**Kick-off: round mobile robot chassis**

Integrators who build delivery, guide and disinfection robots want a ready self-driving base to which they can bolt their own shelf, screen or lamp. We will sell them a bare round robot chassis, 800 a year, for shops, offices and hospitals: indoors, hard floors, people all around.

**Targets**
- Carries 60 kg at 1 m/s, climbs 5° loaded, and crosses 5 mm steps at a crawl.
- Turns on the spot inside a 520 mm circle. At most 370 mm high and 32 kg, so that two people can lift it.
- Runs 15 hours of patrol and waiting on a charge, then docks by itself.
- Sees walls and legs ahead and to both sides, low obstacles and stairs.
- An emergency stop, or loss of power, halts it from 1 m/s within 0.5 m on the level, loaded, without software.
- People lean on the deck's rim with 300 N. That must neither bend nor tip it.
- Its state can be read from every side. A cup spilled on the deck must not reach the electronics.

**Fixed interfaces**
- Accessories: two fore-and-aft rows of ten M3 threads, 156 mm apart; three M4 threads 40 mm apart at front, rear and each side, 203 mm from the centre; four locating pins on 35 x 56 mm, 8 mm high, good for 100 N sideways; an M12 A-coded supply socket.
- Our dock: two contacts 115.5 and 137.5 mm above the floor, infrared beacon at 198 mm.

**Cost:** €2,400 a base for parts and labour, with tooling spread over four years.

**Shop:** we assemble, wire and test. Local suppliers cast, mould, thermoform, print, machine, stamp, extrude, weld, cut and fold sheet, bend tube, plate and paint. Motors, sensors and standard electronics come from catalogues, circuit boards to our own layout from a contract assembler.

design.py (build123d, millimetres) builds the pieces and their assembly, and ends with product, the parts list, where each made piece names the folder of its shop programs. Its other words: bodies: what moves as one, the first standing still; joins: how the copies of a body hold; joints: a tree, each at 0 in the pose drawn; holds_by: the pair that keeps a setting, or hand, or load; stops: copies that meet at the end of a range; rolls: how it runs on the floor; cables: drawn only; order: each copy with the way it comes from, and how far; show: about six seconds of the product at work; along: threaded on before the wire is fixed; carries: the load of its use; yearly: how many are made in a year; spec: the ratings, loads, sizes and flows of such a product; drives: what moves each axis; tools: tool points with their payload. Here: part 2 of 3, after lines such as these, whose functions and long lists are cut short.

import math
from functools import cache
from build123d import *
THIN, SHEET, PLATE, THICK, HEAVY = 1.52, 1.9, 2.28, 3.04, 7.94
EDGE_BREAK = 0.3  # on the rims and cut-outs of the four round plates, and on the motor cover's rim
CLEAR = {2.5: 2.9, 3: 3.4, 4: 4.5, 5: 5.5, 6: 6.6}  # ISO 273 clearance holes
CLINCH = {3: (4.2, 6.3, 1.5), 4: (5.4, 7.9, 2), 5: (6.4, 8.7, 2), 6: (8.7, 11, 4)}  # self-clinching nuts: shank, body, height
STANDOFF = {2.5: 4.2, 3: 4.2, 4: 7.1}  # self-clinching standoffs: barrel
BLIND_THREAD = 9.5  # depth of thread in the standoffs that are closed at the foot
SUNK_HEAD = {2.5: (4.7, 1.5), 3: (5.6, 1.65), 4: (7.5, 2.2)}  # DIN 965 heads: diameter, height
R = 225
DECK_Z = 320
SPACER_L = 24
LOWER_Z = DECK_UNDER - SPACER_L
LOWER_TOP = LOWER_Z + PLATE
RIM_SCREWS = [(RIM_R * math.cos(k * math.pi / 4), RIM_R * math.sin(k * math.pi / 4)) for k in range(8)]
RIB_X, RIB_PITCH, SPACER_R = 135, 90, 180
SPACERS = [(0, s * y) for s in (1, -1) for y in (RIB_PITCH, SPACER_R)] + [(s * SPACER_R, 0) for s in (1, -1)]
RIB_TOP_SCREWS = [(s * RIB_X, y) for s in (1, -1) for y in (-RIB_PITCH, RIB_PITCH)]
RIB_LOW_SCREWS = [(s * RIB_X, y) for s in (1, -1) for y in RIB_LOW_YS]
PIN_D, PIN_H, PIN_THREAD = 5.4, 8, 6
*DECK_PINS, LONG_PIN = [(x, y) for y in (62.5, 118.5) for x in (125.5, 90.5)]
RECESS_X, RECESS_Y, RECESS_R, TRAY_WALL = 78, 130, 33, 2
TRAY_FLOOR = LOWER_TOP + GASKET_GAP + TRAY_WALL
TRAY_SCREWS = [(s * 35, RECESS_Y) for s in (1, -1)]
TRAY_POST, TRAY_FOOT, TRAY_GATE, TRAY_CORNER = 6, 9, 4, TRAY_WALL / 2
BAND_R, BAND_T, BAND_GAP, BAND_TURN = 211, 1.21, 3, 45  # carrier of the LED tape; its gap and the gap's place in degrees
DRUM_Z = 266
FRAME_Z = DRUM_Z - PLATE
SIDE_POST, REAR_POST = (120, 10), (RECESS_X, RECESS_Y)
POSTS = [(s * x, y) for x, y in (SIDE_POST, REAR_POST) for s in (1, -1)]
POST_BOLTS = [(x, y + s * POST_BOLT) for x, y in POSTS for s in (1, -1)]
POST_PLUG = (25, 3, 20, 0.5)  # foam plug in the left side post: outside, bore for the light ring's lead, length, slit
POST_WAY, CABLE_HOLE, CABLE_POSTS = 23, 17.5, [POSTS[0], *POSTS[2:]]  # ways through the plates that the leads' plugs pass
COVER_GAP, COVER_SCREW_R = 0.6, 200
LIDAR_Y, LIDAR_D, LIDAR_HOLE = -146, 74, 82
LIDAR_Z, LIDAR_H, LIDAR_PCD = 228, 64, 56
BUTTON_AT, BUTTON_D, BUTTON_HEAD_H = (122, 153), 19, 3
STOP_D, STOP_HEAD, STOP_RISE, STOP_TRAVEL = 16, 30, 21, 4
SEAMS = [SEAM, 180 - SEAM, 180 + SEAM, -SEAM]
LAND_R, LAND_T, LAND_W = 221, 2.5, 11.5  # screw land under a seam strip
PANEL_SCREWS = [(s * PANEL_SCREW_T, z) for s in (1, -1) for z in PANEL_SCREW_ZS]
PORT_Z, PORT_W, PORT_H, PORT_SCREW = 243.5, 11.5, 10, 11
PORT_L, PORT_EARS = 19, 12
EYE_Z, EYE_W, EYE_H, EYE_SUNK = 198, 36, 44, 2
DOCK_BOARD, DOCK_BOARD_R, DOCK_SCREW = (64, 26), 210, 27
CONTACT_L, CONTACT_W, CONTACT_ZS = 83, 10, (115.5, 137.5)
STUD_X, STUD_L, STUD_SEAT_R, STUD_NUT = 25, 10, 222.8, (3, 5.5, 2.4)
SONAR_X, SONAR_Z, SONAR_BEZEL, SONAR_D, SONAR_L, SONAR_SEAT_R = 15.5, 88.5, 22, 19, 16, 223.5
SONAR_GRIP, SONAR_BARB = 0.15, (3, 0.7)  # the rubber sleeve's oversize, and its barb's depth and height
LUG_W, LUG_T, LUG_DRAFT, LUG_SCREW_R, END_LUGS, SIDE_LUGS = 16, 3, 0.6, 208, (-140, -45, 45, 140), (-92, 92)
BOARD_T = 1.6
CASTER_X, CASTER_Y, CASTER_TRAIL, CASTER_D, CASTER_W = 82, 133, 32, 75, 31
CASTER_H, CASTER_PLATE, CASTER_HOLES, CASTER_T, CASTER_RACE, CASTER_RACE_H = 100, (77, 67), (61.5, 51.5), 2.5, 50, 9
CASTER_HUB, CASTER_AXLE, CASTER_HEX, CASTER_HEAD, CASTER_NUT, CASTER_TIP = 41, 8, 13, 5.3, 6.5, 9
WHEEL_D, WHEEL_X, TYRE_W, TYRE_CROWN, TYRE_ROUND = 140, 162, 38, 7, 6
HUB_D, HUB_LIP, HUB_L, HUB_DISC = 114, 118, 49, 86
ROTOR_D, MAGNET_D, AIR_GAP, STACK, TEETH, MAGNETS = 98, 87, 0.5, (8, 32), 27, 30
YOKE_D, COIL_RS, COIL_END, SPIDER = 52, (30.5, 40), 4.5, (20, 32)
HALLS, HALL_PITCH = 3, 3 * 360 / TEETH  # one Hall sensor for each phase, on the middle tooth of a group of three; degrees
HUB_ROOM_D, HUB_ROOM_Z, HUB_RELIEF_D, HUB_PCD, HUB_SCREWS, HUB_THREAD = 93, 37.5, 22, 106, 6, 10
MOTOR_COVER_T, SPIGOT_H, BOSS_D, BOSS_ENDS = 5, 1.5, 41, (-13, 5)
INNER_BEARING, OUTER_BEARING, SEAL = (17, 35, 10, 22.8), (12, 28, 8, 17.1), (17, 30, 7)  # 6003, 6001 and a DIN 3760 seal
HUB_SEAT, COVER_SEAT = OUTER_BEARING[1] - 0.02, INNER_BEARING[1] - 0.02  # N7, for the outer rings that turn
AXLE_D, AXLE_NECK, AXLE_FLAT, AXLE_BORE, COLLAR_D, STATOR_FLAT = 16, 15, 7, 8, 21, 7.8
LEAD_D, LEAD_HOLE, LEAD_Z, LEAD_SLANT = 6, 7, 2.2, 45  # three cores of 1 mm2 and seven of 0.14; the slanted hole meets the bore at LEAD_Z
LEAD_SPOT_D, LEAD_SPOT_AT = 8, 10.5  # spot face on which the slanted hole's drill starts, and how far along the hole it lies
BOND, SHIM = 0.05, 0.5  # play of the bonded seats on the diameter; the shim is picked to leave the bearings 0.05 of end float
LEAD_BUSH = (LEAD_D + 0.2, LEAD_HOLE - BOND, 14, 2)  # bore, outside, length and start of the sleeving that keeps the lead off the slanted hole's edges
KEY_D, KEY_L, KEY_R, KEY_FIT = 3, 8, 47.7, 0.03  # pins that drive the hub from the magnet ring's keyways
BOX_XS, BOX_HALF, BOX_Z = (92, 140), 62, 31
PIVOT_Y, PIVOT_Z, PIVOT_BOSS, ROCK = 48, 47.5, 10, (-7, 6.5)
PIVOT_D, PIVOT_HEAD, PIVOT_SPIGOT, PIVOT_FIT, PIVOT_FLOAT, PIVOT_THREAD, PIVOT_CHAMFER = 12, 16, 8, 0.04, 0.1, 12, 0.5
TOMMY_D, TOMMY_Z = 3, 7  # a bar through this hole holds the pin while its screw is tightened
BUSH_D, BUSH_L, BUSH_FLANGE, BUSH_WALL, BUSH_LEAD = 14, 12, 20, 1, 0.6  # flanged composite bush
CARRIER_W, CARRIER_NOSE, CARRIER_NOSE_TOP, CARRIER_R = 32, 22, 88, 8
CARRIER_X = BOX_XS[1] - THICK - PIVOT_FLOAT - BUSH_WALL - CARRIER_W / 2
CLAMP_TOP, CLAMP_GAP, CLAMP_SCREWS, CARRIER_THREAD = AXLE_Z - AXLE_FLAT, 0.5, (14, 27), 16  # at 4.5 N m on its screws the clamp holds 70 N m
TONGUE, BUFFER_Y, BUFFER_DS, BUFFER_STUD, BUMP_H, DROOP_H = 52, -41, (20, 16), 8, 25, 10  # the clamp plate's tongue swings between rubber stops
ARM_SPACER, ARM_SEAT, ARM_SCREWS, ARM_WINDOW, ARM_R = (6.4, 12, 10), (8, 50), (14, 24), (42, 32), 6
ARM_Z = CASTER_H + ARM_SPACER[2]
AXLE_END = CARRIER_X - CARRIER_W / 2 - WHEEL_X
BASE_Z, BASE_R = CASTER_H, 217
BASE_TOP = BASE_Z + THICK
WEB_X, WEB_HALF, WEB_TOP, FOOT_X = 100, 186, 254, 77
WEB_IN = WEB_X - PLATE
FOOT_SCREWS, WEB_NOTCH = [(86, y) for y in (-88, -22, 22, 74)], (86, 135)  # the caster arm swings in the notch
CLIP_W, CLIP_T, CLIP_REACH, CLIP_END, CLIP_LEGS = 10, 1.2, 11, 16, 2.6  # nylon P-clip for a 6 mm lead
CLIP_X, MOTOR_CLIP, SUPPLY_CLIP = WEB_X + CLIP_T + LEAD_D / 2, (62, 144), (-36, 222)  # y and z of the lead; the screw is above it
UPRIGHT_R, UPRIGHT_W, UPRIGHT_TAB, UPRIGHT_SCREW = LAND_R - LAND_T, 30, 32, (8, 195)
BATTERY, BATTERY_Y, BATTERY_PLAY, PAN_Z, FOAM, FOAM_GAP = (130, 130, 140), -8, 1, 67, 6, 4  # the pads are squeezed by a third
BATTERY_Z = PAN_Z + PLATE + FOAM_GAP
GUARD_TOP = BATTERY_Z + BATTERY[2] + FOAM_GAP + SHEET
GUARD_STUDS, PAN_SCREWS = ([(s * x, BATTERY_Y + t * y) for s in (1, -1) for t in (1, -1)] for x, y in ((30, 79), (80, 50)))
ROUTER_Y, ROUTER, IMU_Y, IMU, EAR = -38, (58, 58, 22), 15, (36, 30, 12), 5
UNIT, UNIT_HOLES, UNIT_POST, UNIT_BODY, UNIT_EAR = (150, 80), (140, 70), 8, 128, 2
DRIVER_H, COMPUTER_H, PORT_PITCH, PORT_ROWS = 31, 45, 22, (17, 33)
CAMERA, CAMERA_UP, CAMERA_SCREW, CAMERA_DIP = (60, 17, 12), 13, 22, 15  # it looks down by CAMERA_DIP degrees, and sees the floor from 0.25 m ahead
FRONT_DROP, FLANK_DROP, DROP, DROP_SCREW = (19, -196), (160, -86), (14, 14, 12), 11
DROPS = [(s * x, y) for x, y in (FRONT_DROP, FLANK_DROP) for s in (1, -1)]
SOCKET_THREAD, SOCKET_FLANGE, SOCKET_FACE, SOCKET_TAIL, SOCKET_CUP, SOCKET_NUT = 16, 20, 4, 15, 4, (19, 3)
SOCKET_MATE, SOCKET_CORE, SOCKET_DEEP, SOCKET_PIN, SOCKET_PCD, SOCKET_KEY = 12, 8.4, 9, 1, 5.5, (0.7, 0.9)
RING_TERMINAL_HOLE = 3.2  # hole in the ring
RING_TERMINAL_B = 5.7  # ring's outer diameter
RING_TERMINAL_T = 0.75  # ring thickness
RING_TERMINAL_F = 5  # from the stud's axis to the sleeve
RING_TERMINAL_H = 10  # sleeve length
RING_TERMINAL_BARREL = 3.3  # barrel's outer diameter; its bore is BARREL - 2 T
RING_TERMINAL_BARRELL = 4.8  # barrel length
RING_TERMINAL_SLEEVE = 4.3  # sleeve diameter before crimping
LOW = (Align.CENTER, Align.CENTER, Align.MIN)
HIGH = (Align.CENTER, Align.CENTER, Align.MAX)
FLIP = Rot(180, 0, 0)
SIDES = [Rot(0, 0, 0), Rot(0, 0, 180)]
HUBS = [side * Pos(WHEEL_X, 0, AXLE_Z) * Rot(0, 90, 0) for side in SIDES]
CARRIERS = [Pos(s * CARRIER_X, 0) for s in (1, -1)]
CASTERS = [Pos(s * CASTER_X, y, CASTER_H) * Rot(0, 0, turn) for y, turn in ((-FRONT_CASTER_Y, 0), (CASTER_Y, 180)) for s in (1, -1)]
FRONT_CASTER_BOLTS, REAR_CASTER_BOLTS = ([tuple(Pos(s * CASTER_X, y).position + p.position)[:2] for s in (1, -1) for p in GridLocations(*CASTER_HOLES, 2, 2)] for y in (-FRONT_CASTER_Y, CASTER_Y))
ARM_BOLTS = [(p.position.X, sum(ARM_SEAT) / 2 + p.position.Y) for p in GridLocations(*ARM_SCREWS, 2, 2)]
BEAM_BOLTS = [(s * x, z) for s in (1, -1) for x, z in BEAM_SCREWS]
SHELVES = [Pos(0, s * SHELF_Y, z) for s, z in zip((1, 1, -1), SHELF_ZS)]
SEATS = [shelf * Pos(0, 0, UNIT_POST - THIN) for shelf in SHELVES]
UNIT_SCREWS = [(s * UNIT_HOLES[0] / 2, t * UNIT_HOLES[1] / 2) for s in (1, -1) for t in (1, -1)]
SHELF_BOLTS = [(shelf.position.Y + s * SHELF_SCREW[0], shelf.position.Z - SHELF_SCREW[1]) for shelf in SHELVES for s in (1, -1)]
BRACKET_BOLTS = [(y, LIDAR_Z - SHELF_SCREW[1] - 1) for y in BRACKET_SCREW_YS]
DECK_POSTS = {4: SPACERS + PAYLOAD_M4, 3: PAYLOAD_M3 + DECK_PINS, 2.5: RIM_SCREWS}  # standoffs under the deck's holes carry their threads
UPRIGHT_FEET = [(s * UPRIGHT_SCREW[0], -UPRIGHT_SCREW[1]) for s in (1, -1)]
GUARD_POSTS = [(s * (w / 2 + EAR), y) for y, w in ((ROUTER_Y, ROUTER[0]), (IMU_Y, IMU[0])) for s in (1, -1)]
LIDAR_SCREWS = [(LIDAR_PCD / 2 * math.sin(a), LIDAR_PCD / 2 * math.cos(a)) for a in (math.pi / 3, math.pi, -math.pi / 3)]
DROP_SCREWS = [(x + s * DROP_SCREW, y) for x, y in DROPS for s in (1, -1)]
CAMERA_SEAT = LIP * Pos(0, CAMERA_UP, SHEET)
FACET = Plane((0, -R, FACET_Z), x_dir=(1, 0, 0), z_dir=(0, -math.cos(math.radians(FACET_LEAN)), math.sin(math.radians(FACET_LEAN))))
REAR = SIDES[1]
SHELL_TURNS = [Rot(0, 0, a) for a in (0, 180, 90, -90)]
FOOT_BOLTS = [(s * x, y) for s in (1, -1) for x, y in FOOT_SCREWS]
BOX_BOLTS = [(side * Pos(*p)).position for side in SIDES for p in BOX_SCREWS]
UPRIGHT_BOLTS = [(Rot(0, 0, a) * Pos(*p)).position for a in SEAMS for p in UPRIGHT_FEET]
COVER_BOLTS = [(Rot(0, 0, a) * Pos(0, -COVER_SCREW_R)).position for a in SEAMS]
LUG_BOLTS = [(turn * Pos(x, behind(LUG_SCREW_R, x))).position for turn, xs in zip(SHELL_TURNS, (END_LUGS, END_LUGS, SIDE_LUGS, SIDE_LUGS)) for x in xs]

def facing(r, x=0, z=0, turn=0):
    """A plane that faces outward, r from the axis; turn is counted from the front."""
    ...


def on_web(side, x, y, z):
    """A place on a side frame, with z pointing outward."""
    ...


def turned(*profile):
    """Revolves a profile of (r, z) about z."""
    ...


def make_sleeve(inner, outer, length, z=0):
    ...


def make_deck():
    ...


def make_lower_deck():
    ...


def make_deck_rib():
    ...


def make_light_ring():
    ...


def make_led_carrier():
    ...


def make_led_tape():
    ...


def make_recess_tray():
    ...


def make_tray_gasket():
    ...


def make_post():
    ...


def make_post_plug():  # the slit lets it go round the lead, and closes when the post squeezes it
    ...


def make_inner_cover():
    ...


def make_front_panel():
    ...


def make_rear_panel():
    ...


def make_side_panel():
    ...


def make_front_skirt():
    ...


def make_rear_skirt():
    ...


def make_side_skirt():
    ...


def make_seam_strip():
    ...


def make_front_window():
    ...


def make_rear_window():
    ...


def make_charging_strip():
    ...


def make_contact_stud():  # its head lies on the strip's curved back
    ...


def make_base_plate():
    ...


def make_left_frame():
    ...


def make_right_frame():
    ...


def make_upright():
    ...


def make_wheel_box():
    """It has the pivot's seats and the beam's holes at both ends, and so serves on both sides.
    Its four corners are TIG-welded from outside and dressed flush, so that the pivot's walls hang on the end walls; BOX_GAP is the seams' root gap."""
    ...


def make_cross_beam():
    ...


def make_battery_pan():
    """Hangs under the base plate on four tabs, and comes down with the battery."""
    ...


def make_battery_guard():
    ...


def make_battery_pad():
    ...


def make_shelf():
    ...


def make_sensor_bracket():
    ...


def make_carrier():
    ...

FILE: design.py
def make_clamp_plate():
    with BuildPart() as plate:
        with BuildSketch():
            with Locations((0, -TONGUE)):
                RectangleRounded(CARRIER_W, TONGUE + CARRIER_NOSE, 4, align=(Align.CENTER, Align.MIN))
            with Locations((0, BUFFER_Y)):
                Circle(3, mode=Mode.SUBTRACT)
            with GridLocations(*CLAMP_SCREWS, 2, 2):
                Circle(CLEAR[6] / 2, mode=Mode.SUBTRACT)
        extrude(amount=-HEAVY)
    return plate.part


PAD_BOLTS = [(x - CARRIER_X, y) for x, y in REAR_CASTER_BOLTS[:4]]


def make_caster_arm():
    """Reaches from the carrier over the base plate to the rear caster; the right one is the left, turned over."""
    x, half, (w, h) = CASTER_X - CARRIER_X, CARRIER_W / 2, (size / 2 for size in CASTER_PLATE)
    with BuildPart() as arm:
        with BuildSketch() as outline:
            Polygon((-half, ARM_SEAT[0]), (half, ARM_SEAT[0]), (half, WEB_NOTCH[0]), (x + w, CASTER_Y - h + ARM_R), (x + w, CASTER_Y + h), (x - w, CASTER_Y + h), (x - w, CASTER_Y - h), (-half, CASTER_Y - h), align=None)
            fillet(outline.vertices(), ARM_R)
            with Locations((x, CASTER_Y)):
                RectangleRounded(*ARM_WINDOW, ARM_R, mode=Mode.SUBTRACT)
            for d, places in ((CLEAR[6], ARM_BOLTS), (6, PAD_BOLTS)):
                with Locations(*places):
                    Circle(d / 2, mode=Mode.SUBTRACT)
        extrude(amount=HEAVY / 2, both=True)
    return arm.part


PIVOT_SHOULDER = BOX_XS[1] - THICK - BOX_XS[0]
PIVOT_COLLAR, PIVOT_L = PIVOT_SHOULDER - CARRIER_W - 2 * (BUSH_WALL + PIVOT_FLOAT), PIVOT_SHOULDER + THICK - 0.3
PIVOT_PROFILE = [(r - PIVOT_FIT / 2, z) for d, top, foot in ((PIVOT_SPIGOT, PIVOT_L, PIVOT_SHOULDER), (PIVOT_D, PIVOT_SHOULDER, PIVOT_COLLAR), (PIVOT_HEAD, PIVOT_COLLAR, 0))
                 for r, z in ((d / 2 - PIVOT_CHAMFER, top), (d / 2, top - PIVOT_CHAMFER), (d / 2, foot))]


def make_pivot_pin():
    """Seats in both walls of the box; its screw draws the shoulder against the outer one."""
    with BuildPart() as pin:
        add(turned((0, PIVOT_L), *PIVOT_PROFILE, (0, 0)))
        with Locations((0, 0, PIVOT_L)):
            Hole(3, PIVOT_THREAD)
            Hole(2.5, PIVOT_THREAD + 3)
        with Locations(Pos(0, 0, TOMMY_Z) * Rot(0, 90, 0)):
            Hole(TOMMY_D / 2)
    return pin.part


def make_pivot_bush():
    bore, outside, end = PIVOT_D / 2, BUSH_D / 2, BUSH_WALL - BUSH_L
    return turned((bore, end), (outside - 0.2, end), (outside, end + BUSH_LEAD), (outside, 0), (BUSH_FLANGE / 2, 0), (BUSH_FLANGE / 2, BUSH_WALL), (bore + 0.5, BUSH_WALL), (bore, BUSH_WALL - 0.5))


def make_buffer(height):
    base, tip = BUFFER_DS
    return turned((0, -height), (tip / 2, -height), (base / 2, 0), (3, 0), (3, BUFFER_STUD), (0, BUFFER_STUD))


# ---------------------------------------------------------------- hub motor
def make_tyre():
    seat, shoulder = HUB_D / 2 + 0.03, WHEEL_D / 2 - TYRE_CROWN
    with BuildPart() as tyre:
        with BuildSketch(Plane.XZ) as section:
            with BuildLine():
                Polyline((shoulder, TYRE_W), (seat, TYRE_W), (seat, 0), (shoulder, 0))
                ThreePointArc((shoulder, 0), (WHEEL_D / 2, TYRE_W / 2), (shoulder, TYRE_W))
            make_face()
            fillet(section.vertices().group_by(Axis.X)[-1], TYRE_ROUND)
        revolve(axis=Axis.Z)
    return tyre.part


HUB_OUTSIDE = [(HUB_D / 2 - 0.5, 0), (HUB_D / 2, 0.5), (HUB_D / 2, TYRE_W), (HUB_LIP / 2, TYRE_W), (HUB_LIP / 2, TYRE_W + 1), (HUB_DISC / 2, HUB_L)]
HUB_INSIDE = [(ROTOR_D / 2 + 0.5, 0), (ROTOR_D / 2, 0.5), (ROTOR_D / 2, STACK[1]), (HUB_ROOM_D / 2, STACK[1]), (HUB_ROOM_D / 2, HUB_ROOM_Z), (HUB_SEAT / 2 + 0.5, HUB_ROOM_Z),
              (HUB_SEAT / 2, HUB_ROOM_Z + 0.5), (HUB_SEAT / 2, HUB_ROOM_Z + OUTER_BEARING[2]), (HUB_RELIEF_D / 2, HUB_ROOM_Z + OUTER_BEARING[2])]
HUB_FLOOR = HUB_ROOM_Z + OUTER_BEARING[2] + 1
KEYS = [Rot(0, 0, a) * Pos(KEY_R, 0, sum(STACK) / 2) * Rot(0, 90, 0) for a in (90, -90)]


def make_hub():
    with BuildPart() as hub:
        add(turned(*HUB_OUTSIDE, (0, HUB_L), (0, HUB_FLOOR), (HUB_RELIEF_D / 2, HUB_FLOOR), *HUB_INSIDE[::-1]))
        with Locations(FLIP):
            with PolarLocations(HUB_PCD / 2, HUB_SCREWS):
                Hole(2, HUB_THREAD)
                Hole(1.65, HUB_THREAD + 3)
        with Locations(*KEYS):
            Cylinder((KEY_D - KEY_FIT) / 2, HUB_D / 2 - KEY_R, align=LOW, mode=Mode.SUBTRACT)
    return hub.part


BEARING_Z = BOSS_ENDS[1] - INNER_BEARING[2]
COVER_FRONT = [(BOSS_D / 2 - 0.3, BOSS_ENDS[1]), (BOSS_D / 2, BOSS_ENDS[1] - 0.3), (BOSS_D / 2, SPIGOT_H), (ROTOR_D / 2 - 0.32, SPIGOT_H), (ROTOR_D / 2 - 0.02, SPIGOT_H - 0.3), (ROTOR_D / 2 - 0.02, 0),
               (HUB_D / 2 - EDGE_BREAK, 0), (HUB_D / 2, -EDGE_BREAK)]
COVER_BACK = [(BOSS_D / 2 - 1, BOSS_ENDS[0]), (BOSS_D / 2, BOSS_ENDS[0] + 1), (BOSS_D / 2, -MOTOR_COVER_T), (HUB_D / 2 - EDGE_BREAK, -MOTOR_COVER_T), (HUB_D / 2, EDGE_BREAK - MOTOR_COVER_T)]
COVER_BORE = [(COVER_SEAT / 2 + 0.5, BOSS_ENDS[1]), (COVER_SEAT / 2, BOSS_ENDS[1] - 0.5), (COVER_SEAT / 2, BEARING_Z), (SEAL[1] / 2, BEARING_Z)]


def make_motor_cover():
    with BuildPart() as cover:
        add(turned(*COVER_FRONT, *COVER_BACK[::-1], (SEAL[1] / 2 + 0.5, BOSS_ENDS[0]), (SEAL[1] / 2, BOSS_ENDS[0] + 0.5), *COVER_BORE[::-1]))
        with PolarLocations(HUB_PCD / 2, HUB_SCREWS):
            Hole(CLEAR[4] / 2)
    return cover.part


AXLE_TIP, AXLE_STEP, AXLE_BORE_END, FLAT_END = HUB_ROOM_Z + OUTER_BEARING[2] - 0.5, BOSS_ENDS[0] - 4, LEAD_Z + 3, AXLE_END + CARRIER_W + 1
STATOR_FLAT_END = SPIDER[1] + 2
LEAD_EXIT = Pos(0, 0, LEAD_Z) * Rot(0, LEAD_SLANT, 0)
AXLE_INBOARD = [(AXLE_D / 2 - 0.5, AXLE_END), (AXLE_D / 2, AXLE_END + 0.5), (AXLE_D / 2, AXLE_STEP), (INNER_BEARING[0] / 2, AXLE_STEP + 2), (INNER_BEARING[0] / 2, BOSS_ENDS[1]), (COLLAR_D / 2, BOSS_ENDS[1])]
AXLE_OUTBOARD = [(OUTER_BEARING[0] / 2 - 0.5, AXLE_TIP), (OUTER_BEARING[0] / 2, AXLE_TIP - 0.5), (OUTER_BEARING[0] / 2, HUB_ROOM_Z - SHIM), (AXLE_NECK / 2, HUB_ROOM_Z - SHIM), (AXLE_NECK / 2, STATOR_FLAT_END),
                 (INNER_BEARING[0] / 2, SPIDER[1]), (INNER_BEARING[0] / 2, SPIDER[0]), (COLLAR_D / 2, SPIDER[0])]


def make_axle():
    with BuildPart() as axle:
        add(turned(*AXLE_INBOARD, *AXLE_OUTBOARD[::-1], (0, AXLE_TIP), (0, AXLE_BORE_END), (AXLE_BORE / 2, AXLE_BORE_END), (AXLE_BORE / 2, AXLE_END)))
        for flat, z0, z1 in ((AXLE_FLAT, AXLE_END, FLAT_END), (STATOR_FLAT, SPIDER[0], STATOR_FLAT_END)):  # flats for the clamp and the stator
            with Locations((flat + 5, 0, z0)):
                Box(10, COLLAR_D, z1 - z0, align=LOW, mode=Mode.SUBTRACT)
        with Locations(LEAD_EXIT):
            Cylinder(LEAD_HOLE / 2, COLLAR_D, align=LOW, mode=Mode.SUBTRACT)
            with Locations((0, 0, LEAD_SPOT_AT)):
                Cylinder(LEAD_SPOT_D / 2, COLLAR_D, align=LOW, mode=Mode.SUBTRACT)
    return axle.part


def make_stator():
    r = MAGNET_D / 2 - AIR_GAP
    with BuildPart() as stator:
        with BuildSketch(Plane.XY.offset(STACK[0])):
            Circle(r)
            Circle(COIL_RS[1] + 1, mode=Mode.SUBTRACT)
            with PolarLocations(r, TEETH, 180 / TEETH):
                Rectangle(8, 1.8, mode=Mode.SUBTRACT)
            with PolarLocations((r + YOKE_D / 2) / 2, TEETH):
                Rectangle(r - YOKE_D / 2 - 2, 3.4)
            Circle(COIL_RS[0] - 1)
            Circle(YOKE_D / 2, mode=Mode.SUBTRACT)
        extrude(amount=STACK[1] - STACK[0])
        with BuildSketch(Plane.XY.offset(SPIDER[0])):  # three-armed hub with a flat in its bore
            Circle(13)
            with PolarLocations(YOKE_D / 4 + 1, 3, 60):
                Rectangle(YOKE_D / 2, 8)
            with BuildSketch(mode=Mode.SUBTRACT):
                Circle((INNER_BEARING[0] + BOND) / 2)
                with Locations((STATOR_FLAT + BOND / 2 + 5, 0)):
                    Rectangle(10, 20, mode=Mode.SUBTRACT)
        extrude(amount=SPIDER[1] - SPIDER[0])
    return stator.part


def make_windings():
    length = STACK[1] - STACK[0]
    with BuildPart() as coil:
        with BuildSketch(Plane((COIL_RS[0], 0, sum(STACK) / 2), x_dir=(0, 1, 0), z_dir=(1, 0, 0))):
            RectangleRounded(6.8, length + 2 * COIL_END, 2.5)
            Rectangle(3.4, length, mode=Mode.SUBTRACT)
        extrude(amount=COIL_RS[1] - COIL_RS[0])
    with BuildPart() as windings:
        with PolarLocations(0, TEETH):
            add(coil.part)
        add(make_sleeve(2 * COIL_RS[0] - 1, 2 * COIL_RS[0] + 3, 2, STACK[1] + COIL_END - 2.5))  # star ring
    return windings.part


def make_sensor_board():  # three Hall sensors and the encoder's reader
    z = STACK[0] - COIL_END
    with BuildPart() as board:
        with BuildSketch(Plane.XZ.rotated((0, 0, -45))):
            with Locations((BOSS_D / 2 + 5, z - 1.2)):
                Rectangle(16.5, 1.2, align=Align.MIN)
        revolve(axis=Axis.Z, revolution_arc=90)
        with Locations((0, 0, z)):
            with PolarLocations(COIL_RS[1] + 1.2, HALLS, -HALL_PITCH, HALLS * HALL_PITCH):
                Box(1.5, 4, 4, align=LOW)
            with Locations((BOSS_D / 2 + 5.5, 0)):
                Box(3, 6, 2, align=LOW)
    return board.part


def make_magnet_ring():
    with BuildPart() as ring:
        with BuildSketch(Plane.XY.offset(STACK[0])):
            Circle((ROTOR_D - BOND) / 2)
            with Locations((0, KEY_R + 1.8), (0, -KEY_R - 1.8)):  # keyways
                Rectangle(KEY_D + BOND, 4, mode=Mode.SUBTRACT)
            Circle(MAGNET_D / 2, mode=Mode.SUBTRACT)
            with PolarLocations(MAGNET_D / 2, MAGNETS):
                Rectangle(5, 0.8, mode=Mode.SUBTRACT)
        extrude(amount=STACK[1] - STACK[0])
    return ring.part


def make_encoder_ring():
    return make_sleeve(BOSS_D + 0.1, BOSS_D + 7, BOSS_ENDS[1] - SPIGOT_H + 0.5, SPIGOT_H)

def make_bearing_ring(sizes, outer):
    bore, outside, width, middle = sizes
    return make_sleeve(middle + 0.2, outside, width) if outer else make_sleeve(bore, middle, width)


def make_key_pin():
    with BuildPart() as pin:
        Cylinder(KEY_D / 2, KEY_L, align=LOW)
        chamfer(pin.edges().filter_by(GeomType.CIRCLE), 0.3)
    return pin.part


def make_lead_seal():  # squeezed by a sixth of its wall, it shuts the axle's bore and grips the lead
    bore, outside = LEAD_D / 2, AXLE_BORE / 2 + 0.2
    return turned((bore, -1.5), (6, -1.5), (6, 0), (outside, 0), (outside, 9), (outside - 0.5, 10), (bore, 10))


def make_shaft_seal():
    shaft, outside, width = SEAL
    return turned((outside / 2, 0), (outside / 2, width), (outside / 2 - 1.5, width), (outside / 2 - 1.5, 1.5), (shaft / 2 + 2.5, 1.5), (shaft / 2 + 2, width - 1), (shaft / 2, width - 2), (shaft / 2 + 1, 0))


# ---------------------------------------------------------------- casters; the wheel trails toward -y
CASTER_CENTRE = Pos(0, -CASTER_TRAIL, CASTER_D / 2 - CASTER_H)
CROWN_Z = -CASTER_T - CASTER_RACE_H


def make_caster_plate():
    with BuildPart() as plate:
        with BuildSketch():
            RectangleRounded(*CASTER_PLATE, 6)
            with GridLocations(*CASTER_HOLES, 2, 2):
                Circle(CLEAR[6] / 2, mode=Mode.SUBTRACT)
        extrude(amount=-CASTER_T)
        race, rivet = -CASTER_T - CASTER_RACE_H / 2, CROWN_Z - CASTER_T - 0.1
        add(turned((0, -CASTER_T), (18, -CASTER_T), (23, race), (5, race), (5, rivet), (8, rivet), (5, rivet - 2.5), (0, rivet - 2.5)))  # upper race and king pin
    return plate.part


def make_caster_fork():
    r, half = CASTER_RACE / 2, CASTER_HUB / 2 + CASTER_T
    with BuildPart() as fork:
        for inset, z, mode in ((0, CROWN_Z, Mode.ADD), (CASTER_T, CROWN_Z - CASTER_T, Mode.SUBTRACT)):  # pressed horn and two legs
            with BuildSketch(Plane.XY.offset(z)):
                Circle(r - inset)
                with Locations((0, -CASTER_TRAIL)):
                    Rectangle(2 * (half - inset), 2 * CASTER_TRAIL)
            extrude(amount=-CASTER_H, mode=mode)
        with BuildSketch(Plane.YZ) as side:
            Polygon((-CASTER_TRAIL - 9, CROWN_Z), (-CASTER_TRAIL - 9, CASTER_CENTRE.position.Z - 9), (7 - CASTER_TRAIL, CASTER_CENTRE.position.Z - 9), (r, CROWN_Z - 18), (r, CROWN_Z), align=None)
            fillet(side.vertices().group_by(Axis.Y)[0], 8)
        extrude(amount=CASTER_RACE, both=True, mode=Mode.INTERSECT)
        with Locations((0, 0, CROWN_Z)):
            Cone(r, 23, CASTER_RACE_H / 2 - 0.05, align=LOW)
            Cylinder(5.05, 2 * CASTER_RACE_H, mode=Mode.SUBTRACT)
        with Locations(CASTER_CENTRE * Rot(0, 90, 0)):
            Cylinder(CASTER_AXLE / 2, 2 * half)
            with Locations(Pos(0, 0, half)):  # the axle bolt's end, its nut and its head
                add(make_stud(CASTER_AXLE, CASTER_TIP))
                add(make_nut(CASTER_AXLE - 1, CASTER_HEX, CASTER_NUT))
        with BuildSketch(Plane.YZ.offset(-half)):
            with Locations(tuple(CASTER_CENTRE.position)[1:]):
                RegularPolygon(CASTER_HEX / 2, 6, major_radius=False)
        extrude(amount=-CASTER_HEAD)
    return fork.part


def make_caster_wheel():
    with BuildPart() as wheel:
        with Locations(CASTER_CENTRE * Rot(0, 90, 0)):
            Cylinder(CASTER_D / 2, CASTER_W)
            fillet(wheel.edges().filter_by(GeomType.CIRCLE), CASTER_W / 2 - 1.5)
            Cylinder(9, CASTER_HUB - 0.4)
            Hole(CASTER_AXLE / 2 + 0.05)
    return wheel.part


# ---------------------------------------------------------------- boards and bought electrics
def make_power_board():
    with BuildPart() as board:
        with BuildSketch():
            RectangleRounded(*UNIT, 3)
            with Locations(*UNIT_SCREWS):
                Circle(1.6, mode=Mode.SUBTRACT)
        extrude(amount=BOARD_T)
    return board.part


def make_docking_board():
    with BuildPart() as board:
        with BuildSketch():
            RectangleRounded(*DOCK_BOARD, 2)
            with Locations((DOCK_SCREW, 0), (-DOCK_SCREW, 0)):
                Circle(1.6, mode=Mode.SUBTRACT)
        extrude(amount=BOARD_T)
    return board.part


def make_finned_unit(height, rows):
    with BuildPart() as unit:
        with BuildSketch():
            RectangleRounded(*UNIT, 3)
            with Locations(*UNIT_SCREWS):
                Circle(CLEAR[3] / 2, mode=Mode.SUBTRACT)
        extrude(amount=UNIT_EAR)
        Box(UNIT_BODY - 8, UNIT[1], height, align=LOW)
        with Locations((0, 0, height)):
            with GridLocations(0, 7, 1, 6):
                Box(UNIT_BODY, 4, 10, mode=Mode.SUBTRACT)
        with Locations(*[(0, 0, z) for z in rows]):  # keyed sockets on both ends
            with GridLocations(UNIT_BODY - 8, PORT_PITCH, 2, 3):
                Box(8, 16, 14)
    return unit.part


def make_eared_box(size):
    with BuildPart() as box:
        with BuildSketch():
            RectangleRounded(*size[:2], 4)
        extrude(amount=size[2])
        with BuildSketch():
            SlotCenterToCenter(size[0] + 2 * EAR, 9)
            with GridLocations(size[0] + 2 * EAR, 0, 2, 1):
                Circle(CLEAR[3] / 2, mode=Mode.SUBTRACT)
        extrude(amount=UNIT_EAR)
    return box.part


BATTERY_PLUG = (59, 54, BATTERY[2] + 4)


def make_battery():
    with BuildPart() as pack:
        Box(*BATTERY, align=LOW)
        fillet(pack.edges(), 4)
        with Locations(BATTERY_PLUG):  # XT60 socket, which faces the left frame's window
            Box(12, 16, 10, align=(Align.MAX, Align.CENTER, Align.CENTER))
    return pack.part


def make_lidar():
    with BuildPart() as lidar:
        Cylinder(LIDAR_D / 2, LIDAR_H, align=LOW, rotation=(0, 0, 90))
        chamfer(lidar.edges().sort_by(Axis.Z)[-1], 1)
        with BuildPart(mode=Mode.SUBTRACT):  # optical window
            with Locations(facing(0, z=LIDAR_H + 5)):
                Cylinder(28, LIDAR_D, align=LOW)
            Cylinder(LIDAR_D / 2 - 1.5, 2 * LIDAR_H, align=LOW, rotation=(0, 0, 90), mode=Mode.SUBTRACT)
        with Locations(*LIDAR_SCREWS):
            Cylinder(1.5, 7, align=LOW, mode=Mode.SUBTRACT)
    return lidar.part


def make_depth_camera():
    with BuildPart() as camera:
        with BuildSketch():
            RectangleRounded(*CAMERA[:2], 4)
        extrude(amount=CAMERA[2])
        with Locations(*[(x, 0, CAMERA[2]) for x in (-20, -4, 8, 20)]):
            Hole(3.5, 1)
        with GridLocations(2 * CAMERA_SCREW, 0, 2, 1):
            Cylinder(1.5, 6, align=LOW, mode=Mode.SUBTRACT)
    return camera.part


def make_drop_sensor():
    with BuildPart() as sensor:
        Box(*DROP, align=LOW)
        with BuildSketch():
            SlotCenterToCenter(2 * DROP_SCREW, 8)
            with GridLocations(2 * DROP_SCREW, 0, 2, 1):
                Circle(CLEAR[3] / 2, mode=Mode.SUBTRACT)
        extrude(amount=UNIT_EAR)
        with Locations((3, 0, DROP[2]), (-3, 0, DROP[2])):
            Hole(2, 1)
    return sensor.part


def make_sonar():
    r, sleeve, (depth, barb) = SONAR_BEZEL / 2, SONAR_D / 2 + SONAR_GRIP, SONAR_BARB
    return turned((0, -SONAR_L), (sleeve - 1, -SONAR_L), (sleeve - 0.5, 1 - SONAR_L), (sleeve - 0.5, -depth - 4), (sleeve + barb, -depth), (sleeve, -depth), (sleeve, 0),
                  (r, 0), (r, 2), (r - 0.7, 2.7), (8, 2.7), (7.5, -1), (6.5, -1), (6.5, 0.5), (0, 0.5))


def make_charging_socket():
    with BuildPart() as socket:
        Box(PORT_W, PORT_H, PORT_L, align=HIGH)
        with BuildSketch(Plane.XY.offset(-PORT_EARS)):  # ears
            SlotCenterToCenter(2 * PORT_SCREW, 7)
            with GridLocations(2 * PORT_SCREW, 0, 2, 1):
                Circle(1.6, mode=Mode.SUBTRACT)
        extrude(amount=-UNIT_EAR)
        Hole(3.15, 9)  # for a barrel plug 5.5 x 2.5
        with Locations((0, 0, -9)):
            Cylinder(1.25, 7.5, align=LOW)
    return socket.part


def make_stop_body():
    return turned((0, -26), (7.4, -26), (7.4, -11), (STOP_D / 2, -11), (STOP_D / 2, 0), (10, 0), (10, 2.5), (6.7, 2.5), (6.7, -STOP_TRAVEL), (0, -STOP_TRAVEL))


def make_stop_head():
    with BuildPart() as head:
        with Locations((0, 0, STOP_RISE)):
            Cylinder(STOP_HEAD / 2, 14, align=HIGH)
        fillet(head.edges().group_by(Axis.Z)[-1], 4)
        fillet(head.edges().group_by(Axis.Z)[0], 1.5)
        Cylinder(6.6, 10, align=LOW)
    return head.part


def make_button_body():
    r = BUTTON_D / 2
    return turned((0, -34), (6, -34), (6, -28), (r - 1, -28), (r - 1, -16), (r, -16), (r, 0), (11, 0), (11, BUTTON_HEAD_H - 0.6), (10.4, BUTTON_HEAD_H), (7.35, BUTTON_HEAD_H), (7.35, -3.5), (0, -3.5))


def make_button_cap():
    return turned((0, -1), (7.25, -1), (7.25, BUTTON_HEAD_H), (0, BUTTON_HEAD_H))


def make_socket_shell():
    bore, thread, flange = SOCKET_MATE / 2, SOCKET_THREAD / 2, SOCKET_FLANGE / 2
    return turned((bore, -SOCKET_TAIL), (thread, -SOCKET_TAIL), (thread, 0), (flange, 0), (flange, SOCKET_FACE - 0.4), (flange - 0.4, SOCKET_FACE), (bore, SOCKET_FACE))


def make_socket_insert():
    with BuildPart() as insert:
        with Locations((0, 0, -SOCKET_TAIL)):
            Cylinder(SOCKET_MATE / 2 - 0.03, SOCKET_TAIL + SOCKET_FACE - SOCKET_DEEP, align=LOW)
            Cylinder(SOCKET_CORE / 2, SOCKET_TAIL + SOCKET_FACE - 0.5, align=LOW)
        with Locations((SOCKET_CORE / 2, 0, SOCKET_FACE)):  # keyway of the coding
            Box(*SOCKET_KEY, 2 * SOCKET_DEEP, mode=Mode.SUBTRACT)
        with PolarLocations(SOCKET_PCD / 2, 4, 45):
            Hole(SOCKET_PIN / 2 + 0.23)
    return insert.part


def make_socket_contacts():
    """Four sleeves, sunk in the insert."""
    with BuildPart() as contacts:
        with BuildSketch(Plane.XY.offset(-SOCKET_TAIL - SOCKET_CUP)):
            with PolarLocations(SOCKET_PCD / 2, 4, 45):
                Circle(SOCKET_PIN / 2 + 0.2)
        extrude(amount=SOCKET_CUP + SOCKET_TAIL + SOCKET_FACE - 0.8)
        with Locations((0, 0, SOCKET_FACE)):
            with PolarLocations(SOCKET_PCD / 2, 4, 45):
                Hole(SOCKET_PIN / 2 + 0.02, SOCKET_DEEP)
    return contacts.part


def make_socket_nut():
    flats, height = SOCKET_NUT
    with BuildPart() as nut:
        with BuildSketch(Plane.XY.offset(-TRAY_WALL)):
            RegularPolygon(flats / 2, 6, major_radius=False)
            Circle(SOCKET_THREAD / 2 + 0.04, mode=Mode.SUBTRACT)
        extrude(amount=-height)
    return nut.part


def make_cable_bush():
    r, bore, under = CABLE_HOLE / 2 - 0.05, CABLE_HOLE / 2 - 1.25, -PLATE - 0.2
    with BuildPart() as bush:
        add(turned((bore, PLATE), (r + 1.5, PLATE), (r + 1.5, 0), (r, 0), (r, under), (r + 0.6, under), (r - 0.3, under - 3), (bore, under - 3)))
        with Locations((r, 0)):  # the slit lets it go round a lead that has its plug on
            Box(6, 1, CABLE_HOLE, mode=Mode.SUBTRACT)
    return bush.part


def make_cable_clip():  # the lead runs along y
    r = LEAD_D / 2 + CLIP_T
    with BuildPart() as clip:
        with BuildSketch(Plane.XZ):
            with Locations((0, r)):
                Circle(r)
            Rectangle(CLIP_END, CLIP_LEGS, align=Align.MIN)
            with Locations((0, r)):
                Circle(LEAD_D / 2, mode=Mode.SUBTRACT)
            with Locations((0, CLIP_T + 0.05)):  # the gap between its legs
                Rectangle(CLIP_END, CLIP_LEGS - 2 * CLIP_T - 0.05, align=Align.MIN, mode=Mode.SUBTRACT)
        extrude(amount=CLIP_W / 2, both=True)
        with Locations((CLIP_REACH, 0)):
            Hole(2.2)
    return clip.part


def make_ring_terminal_terminal():
    with BuildPart() as terminal:
        with BuildSketch():
            Circle(RING_TERMINAL_B / 2)
            with Locations((RING_TERMINAL_F / 2 - 0.1, 0)):
                Rectangle(RING_TERMINAL_F - 0.2, 0.85 * RING_TERMINAL_BARREL)  # the neck, which runs into the barrel
            Circle(RING_TERMINAL_HOLE / 2, mode=Mode.SUBTRACT)
        extrude(amount=RING_TERMINAL_T)
        with BuildSketch(Plane.YZ.offset(RING_TERMINAL_F - 0.8)):
            with Locations((0, RING_TERMINAL_BARREL / 2)):
                Circle(RING_TERMINAL_BARREL / 2)
                Circle(RING_TERMINAL_BARREL / 2 - RING_TERMINAL_T, mode=Mode.SUBTRACT)
        extrude(amount=RING_TERMINAL_BARRELL)
    return terminal.part


def make_ring_terminal_sleeve():
    with BuildPart() as sleeve:
        with BuildSketch(Plane.YZ.offset(RING_TERMINAL_F)):
            with Locations((0, RING_TERMINAL_BARREL / 2)):
                Circle(RING_TERMINAL_SLEEVE / 2)
                Circle(RING_TERMINAL_BARREL / 2 + 0.03, mode=Mode.SUBTRACT)
        extrude(amount=RING_TERMINAL_H)
        fillet(sleeve.edges().filter_by(GeomType.CIRCLE).group_by(Axis.X)[-1].sort_by(SortBy.RADIUS)[-1], 0.2)
    return sleeve.part


# ---------------------------------------------------------------- fasteners
def make_nut(d, flats, height):
    with BuildPart() as nut:
        with BuildSketch():
            RegularPolygon(flats / 2, 6, major_radius=False)
            Circle(d / 2, mode=Mode.SUBTRACT)
        extrude(amount=height)
    return nut.part


def make_screw(d, length, head, height, top, key):
    """A socket screw whose head narrows to the diameter top."""
    with BuildPart() as screw:
        add(turned((0, -length), (d / 2, -length), (d / 2, 0), (head / 2, 0), (head / 2, height / 3), (top / 2, height), (0, height)))
        with BuildSketch(Plane.XY.offset(height)):
            RegularPolygon(key / 2, 6, major_radius=False)
        extrude(amount=-0.6 * height, mode=Mode.SUBTRACT)
    return screw.part


def make_button_screw(d, length):  # ISO 7380
    head, height, key = {3: (5.7, 1.65, 2), 4: (7.6, 2.2, 2.5), 5: (9.5, 2.75, 3), 6: (10.5, 3.3, 4)}[d]
    return make_screw(d, length, head, height, 0.55 * head, key)


def make_sunk_screw(d, length):  # DIN 965
    head, height = SUNK_HEAD[d]
    with BuildPart() as screw:
        add(turned((0, -length), (d / 2, -length), (d / 2, -height), (head / 2, (head - d) / 2 - height), (head / 2, 0), (0, 0)))
        with BuildSketch():
            RegularPolygon(0.3 * d, 6, major_radius=False)
        extrude(amount=-0.4 * d, mode=Mode.SUBTRACT)
    return screw.part


def make_clinch_nut(d):
    shank, body, height = CLINCH[d]
    return turned((d / 2, -0.9), (shank / 2, -0.9), (shank / 2, 0), (body / 2, 0), (body / 2, height), (d / 2, height))


def make_lock_nut(d):  # ISO 10511
    flats, height, collar = {3: (5.5, 2.4, 1.6), 4: (7, 3.2, 1.8), 5: (8, 4.7, 1.5)}[d]
    with BuildPart() as nut:
        add(make_nut(d, flats, height))
        add(make_sleeve(d, flats - 1, collar, height))
    return nut.part


def make_stud(d, length):
    return turned((0, 0), (d / 2, 0), (d / 2, length - 0.6), (d / 2 - 0.6, length), (0, length))


def make_blind_standoff(d):  # its closed foot keeps a spill off the inner cover
    r, floor = STANDOFF[d] / 2, SPACER_L - BLIND_THREAD
    return turned((0, 0), (r, 0), (r, SPACER_L), (d / 2, SPACER_L), (d / 2, floor), (0, floor))


def make_deck_pin():
    return turned((0, -PIN_THREAD), (1.5, -PIN_THREAD), (1.5, 0), (PIN_D / 2, 0), (PIN_D / 2, PIN_H), (1.5, PIN_H), (1.5, PIN_H - 5), (0, PIN_H - 5))


def make_long_pin():  # it stands on the lower deck
    h = DECK_Z + PIN_H - LOWER_TOP
    return turned((0, PIN_THREAD), (1.5, PIN_THREAD), (1.5, 0), (PIN_D / 2, 0), (PIN_D / 2, h), (1.5, h), (1.5, h - PIN_THREAD), (0, h - PIN_THREAD))


# ---------------------------------------------------------------- places of the fittings
def on_rear(r, x, z):
    return REAR * Location(facing(r, x, z))


DOCK_SEAT = on_rear(DOCK_BOARD_R - BOARD_T, 0, EYE_Z)
STOP_SEAT, SOCKET_SEAT, BUTTON_SEAT = Pos(*POSTS[3], TRAY_FLOOR), Pos(*POSTS[2], TRAY_FLOOR), Pos(*BUTTON_AT, DRUM_Z)
GUARD_SEAT = GUARD_TOP - SHEET + UNIT_POST
LUG_SEAT = BASE_Z - LUG_T + 0.1  # the lugs are thinner at the screws, by their draft
STUDS = [REAR * Pos(0, 0, z) * Rot(0, a, 0) for z in CONTACT_ZS for a in (0, 180)]
TERMINALS = [on_rear(STUD_SEAT_R - STUD_NUT[2], -STUD_X, z) * FLIP for z in CONTACT_ZS]
CLIPS = [Location(Plane((s * WEB_X, y, z), x_dir=(0, 0, 1), z_dir=(s, 0, 0))) for s, (y, z) in ((1, MOTOR_CLIP), (-1, MOTOR_CLIP), (-1, SUPPLY_CLIP))]
UPRIGHTS = [Rot(0, 0, a) for a in SEAMS]

if __name__ == "__main__":
    def each(places, piece):
        return [place * piece for place in places]

    def at(points, z, turn=Rot()):
        return [Pos(*tuple(p)[:2], z) * turn for p in points]

    m3x6, m4x8, m4x12, m5x8, m5x12, m6x10, m6x20 = (make_button_screw(*size) for size in ((3, 6), (4, 8), (4, 12), (5, 8), (5, 12), (6, 10), (6, 20)))
    tapper, sunk4 = make_screw(2.9, 9.5, 5.5, 2.4, 3.6, 2), make_sunk_screw(4, 8)
    shelf_places = [(s, y, z) for y, z in SHELF_BOLTS for s in (1, -1)]
    bracket_places = [(s, y, z) for y, z in BRACKET_BOLTS for s in (1, -1)]
    assembly = Compound(children=[
        Pos(0, 0, BASE_Z) * make_base_plate(),  # Base plate-1
        *each(at(FRONT_CASTER_BOLTS, BASE_TOP), make_clinch_nut(6)),  # Caster nut
        *each(at(FOOT_BOLTS, BASE_Z, FLIP) + at(BOX_BOLTS + PAN_SCREWS, BASE_TOP), make_clinch_nut(5)),  # Base nut
        *each(at(LUG_BOLTS, BASE_TOP), make_clinch_nut(4)),  # Skirt nut
        *each(at(GUARD_STUDS, BASE_Z), make_stud(5, 12)),  # Guard stud
        Pos() * make_left_frame(),  # Left frame-1
        Pos() * make_right_frame(),  # Right frame-1
        *each(at(FOOT_BOLTS, BASE_TOP + PLATE), m5x8),  # Frame screw
        *each(at(POST_BOLTS, FRAME_Z - PLATE, FLIP), make_clinch_nut(4)),  # Post nut
        *each(at(CABLE_POSTS, FRAME_Z), make_cable_bush()),  # Cable bush
        *each(CLIPS, make_cable_clip()),  # Cable clip
        *each([clip * Pos(CLIP_REACH, 0, -PLATE) * FLIP for clip in CLIPS], m4x12),  # Clip screw
        *each([clip * Pos(CLIP_REACH, 0, CLIP_LEGS) for clip in CLIPS], make_lock_nut(4)),  # Clip nut
        *each(UPRIGHTS, make_upright()),  # Upright
        *each([upright * p for upright in UPRIGHTS for p in at(UPRIGHT_FEET, BASE_TOP + SHEET) + at([(0, -COVER_SCREW_R)], FRAME_Z - SHEET, FLIP)], make_clinch_nut(4)),  # Upright nut
        *each([Location(facing(UPRIGHT_R - SHEET, x, z, a)) * FLIP for a in SEAMS for x, z in PANEL_SCREWS], make_clinch_nut(3)),  # Panel nut
        *each(at(UPRIGHT_BOLTS, BASE_Z, FLIP), m4x8),  # Upright screw
        *each(SIDES, make_wheel_box()),  # Wheel box
        *each(at(BOX_BOLTS, BASE_Z - THICK, FLIP), m5x8),  # Box screw
        *each([on_rear(BOX_HALF - THICK, -x, z) * FLIP for x, z in BEAM_BOLTS], make_clinch_nut(5)),  # Beam nut
        on_rear(BOX_HALF, 0, 0) * make_cross_beam(),  # Cross beam-1
        *each([on_rear(BOX_HALF + THICK, -x, z) for x, z in BEAM_BOLTS], m5x8),  # Beam screw
        *each([on_web(s, BOX_XS[0], PIVOT_Y, PIVOT_Z) for s in (1, -1)], make_pivot_pin()),  # Pivot pin
        *each([on_web(s, BOX_XS[1], PIVOT_Y, PIVOT_Z) for s in (1, -1)], m6x10),  # Pivot screw
        *each([carrier * Pos(0, BUFFER_Y, BASE_Z) for carrier in CARRIERS], make_buffer(BUMP_H)),  # Bump stop
        *each([carrier * Pos(0, BUFFER_Y, BASE_TOP) for carrier in CARRIERS], make_clinch_nut(6)),  # Bump stop nut
        *each(CARRIERS, make_carrier()),  # Carrier
        *each([carrier * on_web(s, CARRIER_W / 2, PIVOT_Y, PIVOT_Z) for carrier in CARRIERS for s in (1, -1)], make_pivot_bush()),  # Pivot bush
        *each([carrier * Pos(0, 0, CLAMP_TOP) for carrier in CARRIERS], make_clamp_plate()),  # Clamp plate
        *each([carrier * Pos(0, 0, CLAMP_TOP - HEAVY) * p * FLIP for carrier in CARRIERS for p in GridLocations(*CLAMP_SCREWS, 2, 2)], make_screw(6, 20, 10, 6, 9.9, 5)),  # Clamp screw
        *each([carrier * Pos(0, BUFFER_Y, CLAMP_TOP - HEAVY) for carrier in CARRIERS], make_buffer(DROOP_H)),  # Droop stop
        *each([carrier * Pos(0, 0, ARM_Z + HEAVY / 2) * Rot(0, a, 0) for carrier, a in zip(CARRIERS, (0, 180))], make_caster_arm()),  # Caster arm
        *each([carrier * p for carrier in CARRIERS for p in at(ARM_BOLTS, ARM_Z + HEAVY)], m6x20),  # Arm screw
        *each(at(REAR_CASTER_BOLTS, CASTER_H), make_sleeve(*ARM_SPACER)),  # Caster spacer
        *each(at(REAR_CASTER_BOLTS, CASTER_H - CASTER_T, FLIP), m6x20),  # Rear caster screw
        *each(HUBS, make_axle()),  # Axle
        *each([hub * Pos(0, 0, AXLE_END) for hub in HUBS], make_lead_seal()),  # Lead seal
        *each([hub * LEAD_EXIT for hub in HUBS], make_sleeve(*LEAD_BUSH)),  # Lead bush
        *each(HUBS, make_sleeve(OUTER_BEARING[0] + 0.1, 17, SHIM, HUB_ROOM_Z - SHIM)),  # Bearing shim
        *each(HUBS, make_stator()),  # Stator
        *each(HUBS, make_windings()),  # Windings
        *each(HUBS, make_sensor_board()),  # Hall board
        *each(HUBS, make_magnet_ring()),  # Magnet ring
        *each(HUBS, make_encoder_ring()),  # Encoder ring
        *each(HUBS, make_hub()),  # Hub
        *each([hub * key for hub in HUBS for key in KEYS], make_key_pin()),  # Key pin
        *each(HUBS, make_tyre()),  # Tyre
        *each(HUBS, make_motor_cover()),  # Motor cover
        *each([hub * Pos(0, 0, -MOTOR_COVER_T) * p * FLIP for hub in HUBS for p in PolarLocations(HUB_PCD / 2, HUB_SCREWS)], m4x12),  # Motor screw
        *each([hub * Pos(0, 0, BEARING_Z) for hub in HUBS], make_bearing_ring(INNER_BEARING, False)),  # Cover bearing inner ring
        *each([hub * Pos(0, 0, BEARING_Z) for hub in HUBS], make_bearing_ring(INNER_BEARING, True)),  # Cover bearing outer ring
        *each([hub * Pos(0, 0, HUB_ROOM_Z) for hub in HUBS], make_bearing_ring(OUTER_BEARING, False)),  # Hub bearing inner ring
        *each([hub * Pos(0, 0, HUB_ROOM_Z) for hub in HUBS], make_bearing_ring(OUTER_BEARING, True)),  # Hub bearing outer ring
        *each([hub * Pos(0, 0, BOSS_ENDS[0]) for hub in HUBS], make_shaft_seal()),  # Shaft seal
        *each(CASTERS, make_caster_plate()),  # Caster plate
        *each(CASTERS, make_caster_fork()),  # Caster fork
        *each(CASTERS, make_caster_wheel()),  # Caster wheel
        *each(at(FRONT_CASTER_BOLTS, BASE_Z - CASTER_T, FLIP), m6x10),  # Caster screw
        Pos() * make_battery_pan(),  # Battery pan-1
        *each(at(PAN_SCREWS, BASE_Z - PLATE, FLIP), m5x12),  # Pan screw
        *each([Pos(0, BATTERY_Y, PAN_Z + PLATE), Pos(0, BATTERY_Y, GUARD_TOP - SHEET - FOAM)], make_battery_pad()),  # Battery pad
        Pos(0, BATTERY_Y, BATTERY_Z) * make_battery(),  # Battery-1
        Pos() * make_battery_guard(),  # Battery guard-1
        *each(at(GUARD_STUDS, BASE_TOP + SHEET), make_lock_nut(5)),  # Guard nut
        *each([shelf * Pos(*p, -THIN) for shelf in SHELVES for p in UNIT_SCREWS] + at(GUARD_POSTS, GUARD_TOP - SHEET), make_sleeve(3, STANDOFF[3], UNIT_POST)),  # Unit standoff
        *each([seat * Pos(*p, t) for seat, t in zip(SEATS, (UNIT_EAR, BOARD_T, UNIT_EAR)) for p in UNIT_SCREWS] + at(GUARD_POSTS, GUARD_SEAT + UNIT_EAR), m3x6),  # Unit screw
        Pos(0, ROUTER_Y, GUARD_SEAT) * make_eared_box(ROUTER),  # Router-1
        Pos(0, IMU_Y, GUARD_SEAT) * make_eared_box(IMU),  # Inertial sensor-1
        *each(SHELVES, make_shelf()),  # Shelf
        *each([on_web(s, WEB_IN - THIN, y, z) * FLIP for s, y, z in shelf_places] + [on_web(s, WEB_IN - SHEET, y, z) * FLIP for s, y, z in bracket_places], make_clinch_nut(4)),  # Shelf nut
        *each([on_web(s, WEB_X, y, z) for s, y, z in shelf_places + bracket_places], m4x8),  # Shelf screw
        SEATS[0] * make_finned_unit(DRIVER_H, PORT_ROWS[:1]),  # Motor driver-1
        SEATS[1] * make_power_board(),  # Power board-1
        SEATS[2] * make_finned_unit(COMPUTER_H, PORT_ROWS),  # Computer-1
        Pos() * make_sensor_bracket(),  # Sensor bracket-1
        Pos(0, LIDAR_Y, LIDAR_Z) * make_lidar(),  # Lidar-1
        CAMERA_SEAT * make_depth_camera(),  # Depth camera-1
        *each([Pos(x, LIDAR_Y + y, LIDAR_Z - SHEET) * FLIP for x, y in LIDAR_SCREWS] + [CAMERA_SEAT * Pos(s * CAMERA_SCREW, 0, -SHEET) * FLIP for s in (1, -1)] + at(DROP_SCREWS, BASE_Z - UNIT_EAR, FLIP), m3x6),  # Sensor screw
        *each(at(DROPS, BASE_Z, FLIP), make_drop_sensor()),  # Drop sensor
        Pos(0, 0, DRUM_Z) * make_inner_cover(),  # Inner cover-1
        *each(at(COVER_BOLTS, DRUM_Z), sunk4),  # Cover screw

        BUTTON_SEAT * make_button_body(),  # Power button-1
        BUTTON_SEAT * make_button_cap(),  # Power button cap-1
        BUTTON_SEAT * Pos(0, 0, -PLATE) * FLIP * make_nut(BUTTON_D, 22, 3),  # Power button nut-1
        Pos(*SIDE_POST, LOWER_Z - POST_PLUG[2]) * make_post_plug(),  # Post plug-1
        *each(at(POSTS, DRUM_Z), make_post()),  # Post
        *each(at(POST_BOLTS, LOWER_TOP), make_sunk_screw(4, 40)),  # Post bolt
        Pos(0, 0, LOWER_TOP) * make_lower_deck(),  # Lower deck-1
        *each(at(DECK_POSTS[4], LOWER_Z), make_blind_standoff(4)),  # Deck spacer
        *each(at(DECK_POSTS[3], LOWER_Z), make_blind_standoff(3)),  # Payload spacer
        *each(at(DECK_POSTS[2.5], LOWER_Z), make_sleeve(2.5, STANDOFF[2.5], SPACER_L)),  # Rim spacer
        *each(at([(RIB_X, 0), (-RIB_X, 0)], LOWER_TOP), make_deck_rib()),  # Deck rib
        *each(at(RIB_LOW_SCREWS, LOWER_Z, FLIP), sunk4),  # Rib screw
        Pos(0, 0, LOWER_TOP) * Rot(0, 0, BAND_TURN) * make_led_carrier(),  # LED carrier-1
        Pos(0, 0, LOWER_TOP) * Rot(0, 0, BAND_TURN) * make_led_tape(),  # LED tape-1
        Pos(0, 0, LOWER_TOP) * Rot(0, 0, 90) * make_light_ring(),  # Light ring-1
        Pos(0, 0, LOWER_TOP) * make_recess_tray(),  # Recess tray-1
        *each(at(POSTS[2:], LOWER_TOP), make_tray_gasket()),  # Tray gasket
        *each(at(TRAY_SCREWS, LOWER_Z), make_sleeve(3, STANDOFF[3], TRAY_POST)),  # Tray standoff
        *each(at(TRAY_SCREWS, TRAY_FLOOR), m3x6),  # Tray screw
        Pos(*LONG_PIN, LOWER_TOP) * make_long_pin(),  # Long pin-1
        Pos(*LONG_PIN, LOWER_Z) * FLIP * make_sunk_screw(3, 6),  # Pin screw-1
        STOP_SEAT * make_stop_body(),  # Stop button-1
        STOP_SEAT * make_stop_head(),  # Stop button head-1
        STOP_SEAT * Pos(0, 0, -TRAY_WALL) * FLIP * make_nut(STOP_D, 19, 4),  # Stop button nut-1
        SOCKET_SEAT * make_socket_shell(),  # Payload socket-1
        SOCKET_SEAT * make_socket_insert(),  # Payload socket insert-1
        SOCKET_SEAT * make_socket_contacts(),  # Payload socket pins-1
        SOCKET_SEAT * make_socket_nut(),  # Payload socket nut-1
        Pos(0, 0, DECK_Z) * make_deck(),  # Deck-1
        *each(at(DECK_PINS, DECK_Z), make_deck_pin()),  # Deck pin
        *each(at(SPACERS + RIB_TOP_SCREWS, DECK_Z), sunk4),  # Deck screw
        *each(at(RIM_SCREWS, DECK_Z), make_sunk_screw(2.5, 8)),  # Rim screw
        Pos() * make_front_skirt(),  # Front skirt-1
        REAR * make_rear_skirt(),  # Rear skirt-1
        *each(SHELL_TURNS[2:], make_side_skirt()),  # Side skirt
        *each(at(LUG_BOLTS, LUG_SEAT, FLIP), m4x8),  # Skirt screw
        Pos() * make_front_panel(),  # Front panel-1
        REAR * make_rear_panel(),  # Rear panel-1
        *each(SHELL_TURNS[2:], make_side_panel()),  # Side panel
        *each([Location(facing(LAND_R, x, z, a)) for a in SEAMS for x, z in PANEL_SCREWS], m3x6),  # Panel screw
        *each(UPRIGHTS, make_seam_strip()),  # Seam strip
        Location(FACET) * make_front_window(),  # Front window-1
        on_rear(R - EYE_SUNK, 0, EYE_Z) * make_rear_window(),  # Rear window-1
        DOCK_SEAT * make_docking_board(),  # Docking board-1
        on_rear(R, 0, PORT_Z) * make_charging_socket(),  # Charging socket-1
        *each([on_rear(r, s * x, z) * FLIP for r, x, z in ((DOCK_BOARD_R - BOARD_T, DOCK_SCREW, EYE_Z), (R - PORT_EARS - UNIT_EAR, PORT_SCREW, PORT_Z)) for s in (1, -1)], tapper),  # Boss screw
        *each([REAR * Pos(0, 0, z) for z in CONTACT_ZS], make_charging_strip()),  # Charging strip
        *each(STUDS, make_contact_stud()),  # Contact stud
        *each([on_rear(STUD_SEAT_R, STUD_X, z) * FLIP for z in CONTACT_ZS], make_lock_nut(3)),  # Strip nut
        *each([terminal * Pos(0, 0, z) for z in (-STUD_NUT[2], RING_TERMINAL_T) for terminal in TERMINALS], make_nut(*STUD_NUT)),  # Contact nut
        *each(TERMINALS, make_ring_terminal_terminal()),  # Contact terminal
        *each(TERMINALS, make_ring_terminal_sleeve()),  # Contact terminal sleeve
        *each([on_rear(SONAR_SEAT_R, s * SONAR_X, SONAR_Z) for s in (1, -1)], make_sonar()),  # Sonar
    ])


# ---------------------------------------------------------------- the product
UP, DOWN, FORE, AFT = [0, 0, 1], [0, 0, -1], [0, -1, 0], [0, 1, 0]
HANDS = {1: "left", 2: "right"}
CABLE_BUSHES, FRAME_CLIPS = {1: ["Cable bush-1", "Cable bush-2"], 2: ["Cable bush-3"]}, {1: [1], 2: [2, 3]}
CORNERS = {1: "front left", 2: "front right", 3: "rear left", 4: "rear right"}
BLACK, WHITE, GREY = "#1b1b1c paint", "#f3f3f3 plastic", "#7d868c plastic"
STEEL, SOFT_STEEL, STRONG_STEEL, ALU_SHEET, ALU = "mild steel S235", "steel DC01", "structural steel S355", "aluminium 5052-H32", "aluminium 6061-T6"


def made(name, material, finish, **more):
    return {name: {"folder": name.lower().replace(" ", "_"), "material": material, "finish": finish, **more}}


def bought(name, what, material=None, finish=None, grams=None, **more):
    given = {"material": material, "finish": finish, "grams": grams, **more}
    return {name: {"bought": what, **{k: v for k, v in given.items() if v}}}


def thread(d, a, b, male=False, pitch=None):
    """A thread from a to b; a bare number is a height on the z axis."""
    a, b = ([0, 0, p] if isinstance(p, (int, float)) else list(p) for p in (a, b))
    return {"male": male, "d": d, "pitch": pitch or {2.5: 0.45, 3: 0.5, 4: 0.7, 6: 1}[d], "from": a, "to": b}


def sunk(name, d, length):
    return bought(name, f"countersunk screw DIN 965 M{d} x {length}, hexalobular", "steel", "blackened steel", threads=[thread(d, -SUNK_HEAD[d][1], -length, True)])


def some(name, *numbers):
    return [f"{name}-{n}" for n in numbers]


def batch(name, count, k=1):
    """The k-th batch of count copies."""
    return some(name, *range((k - 1) * count + 1, k * count + 1))


def put(copies, way=None, travel=None, **more):
    return {"put": [copies] if isinstance(copies, str) else copies, **({"from": list(way), "travel": travel} if way else {}), **more}
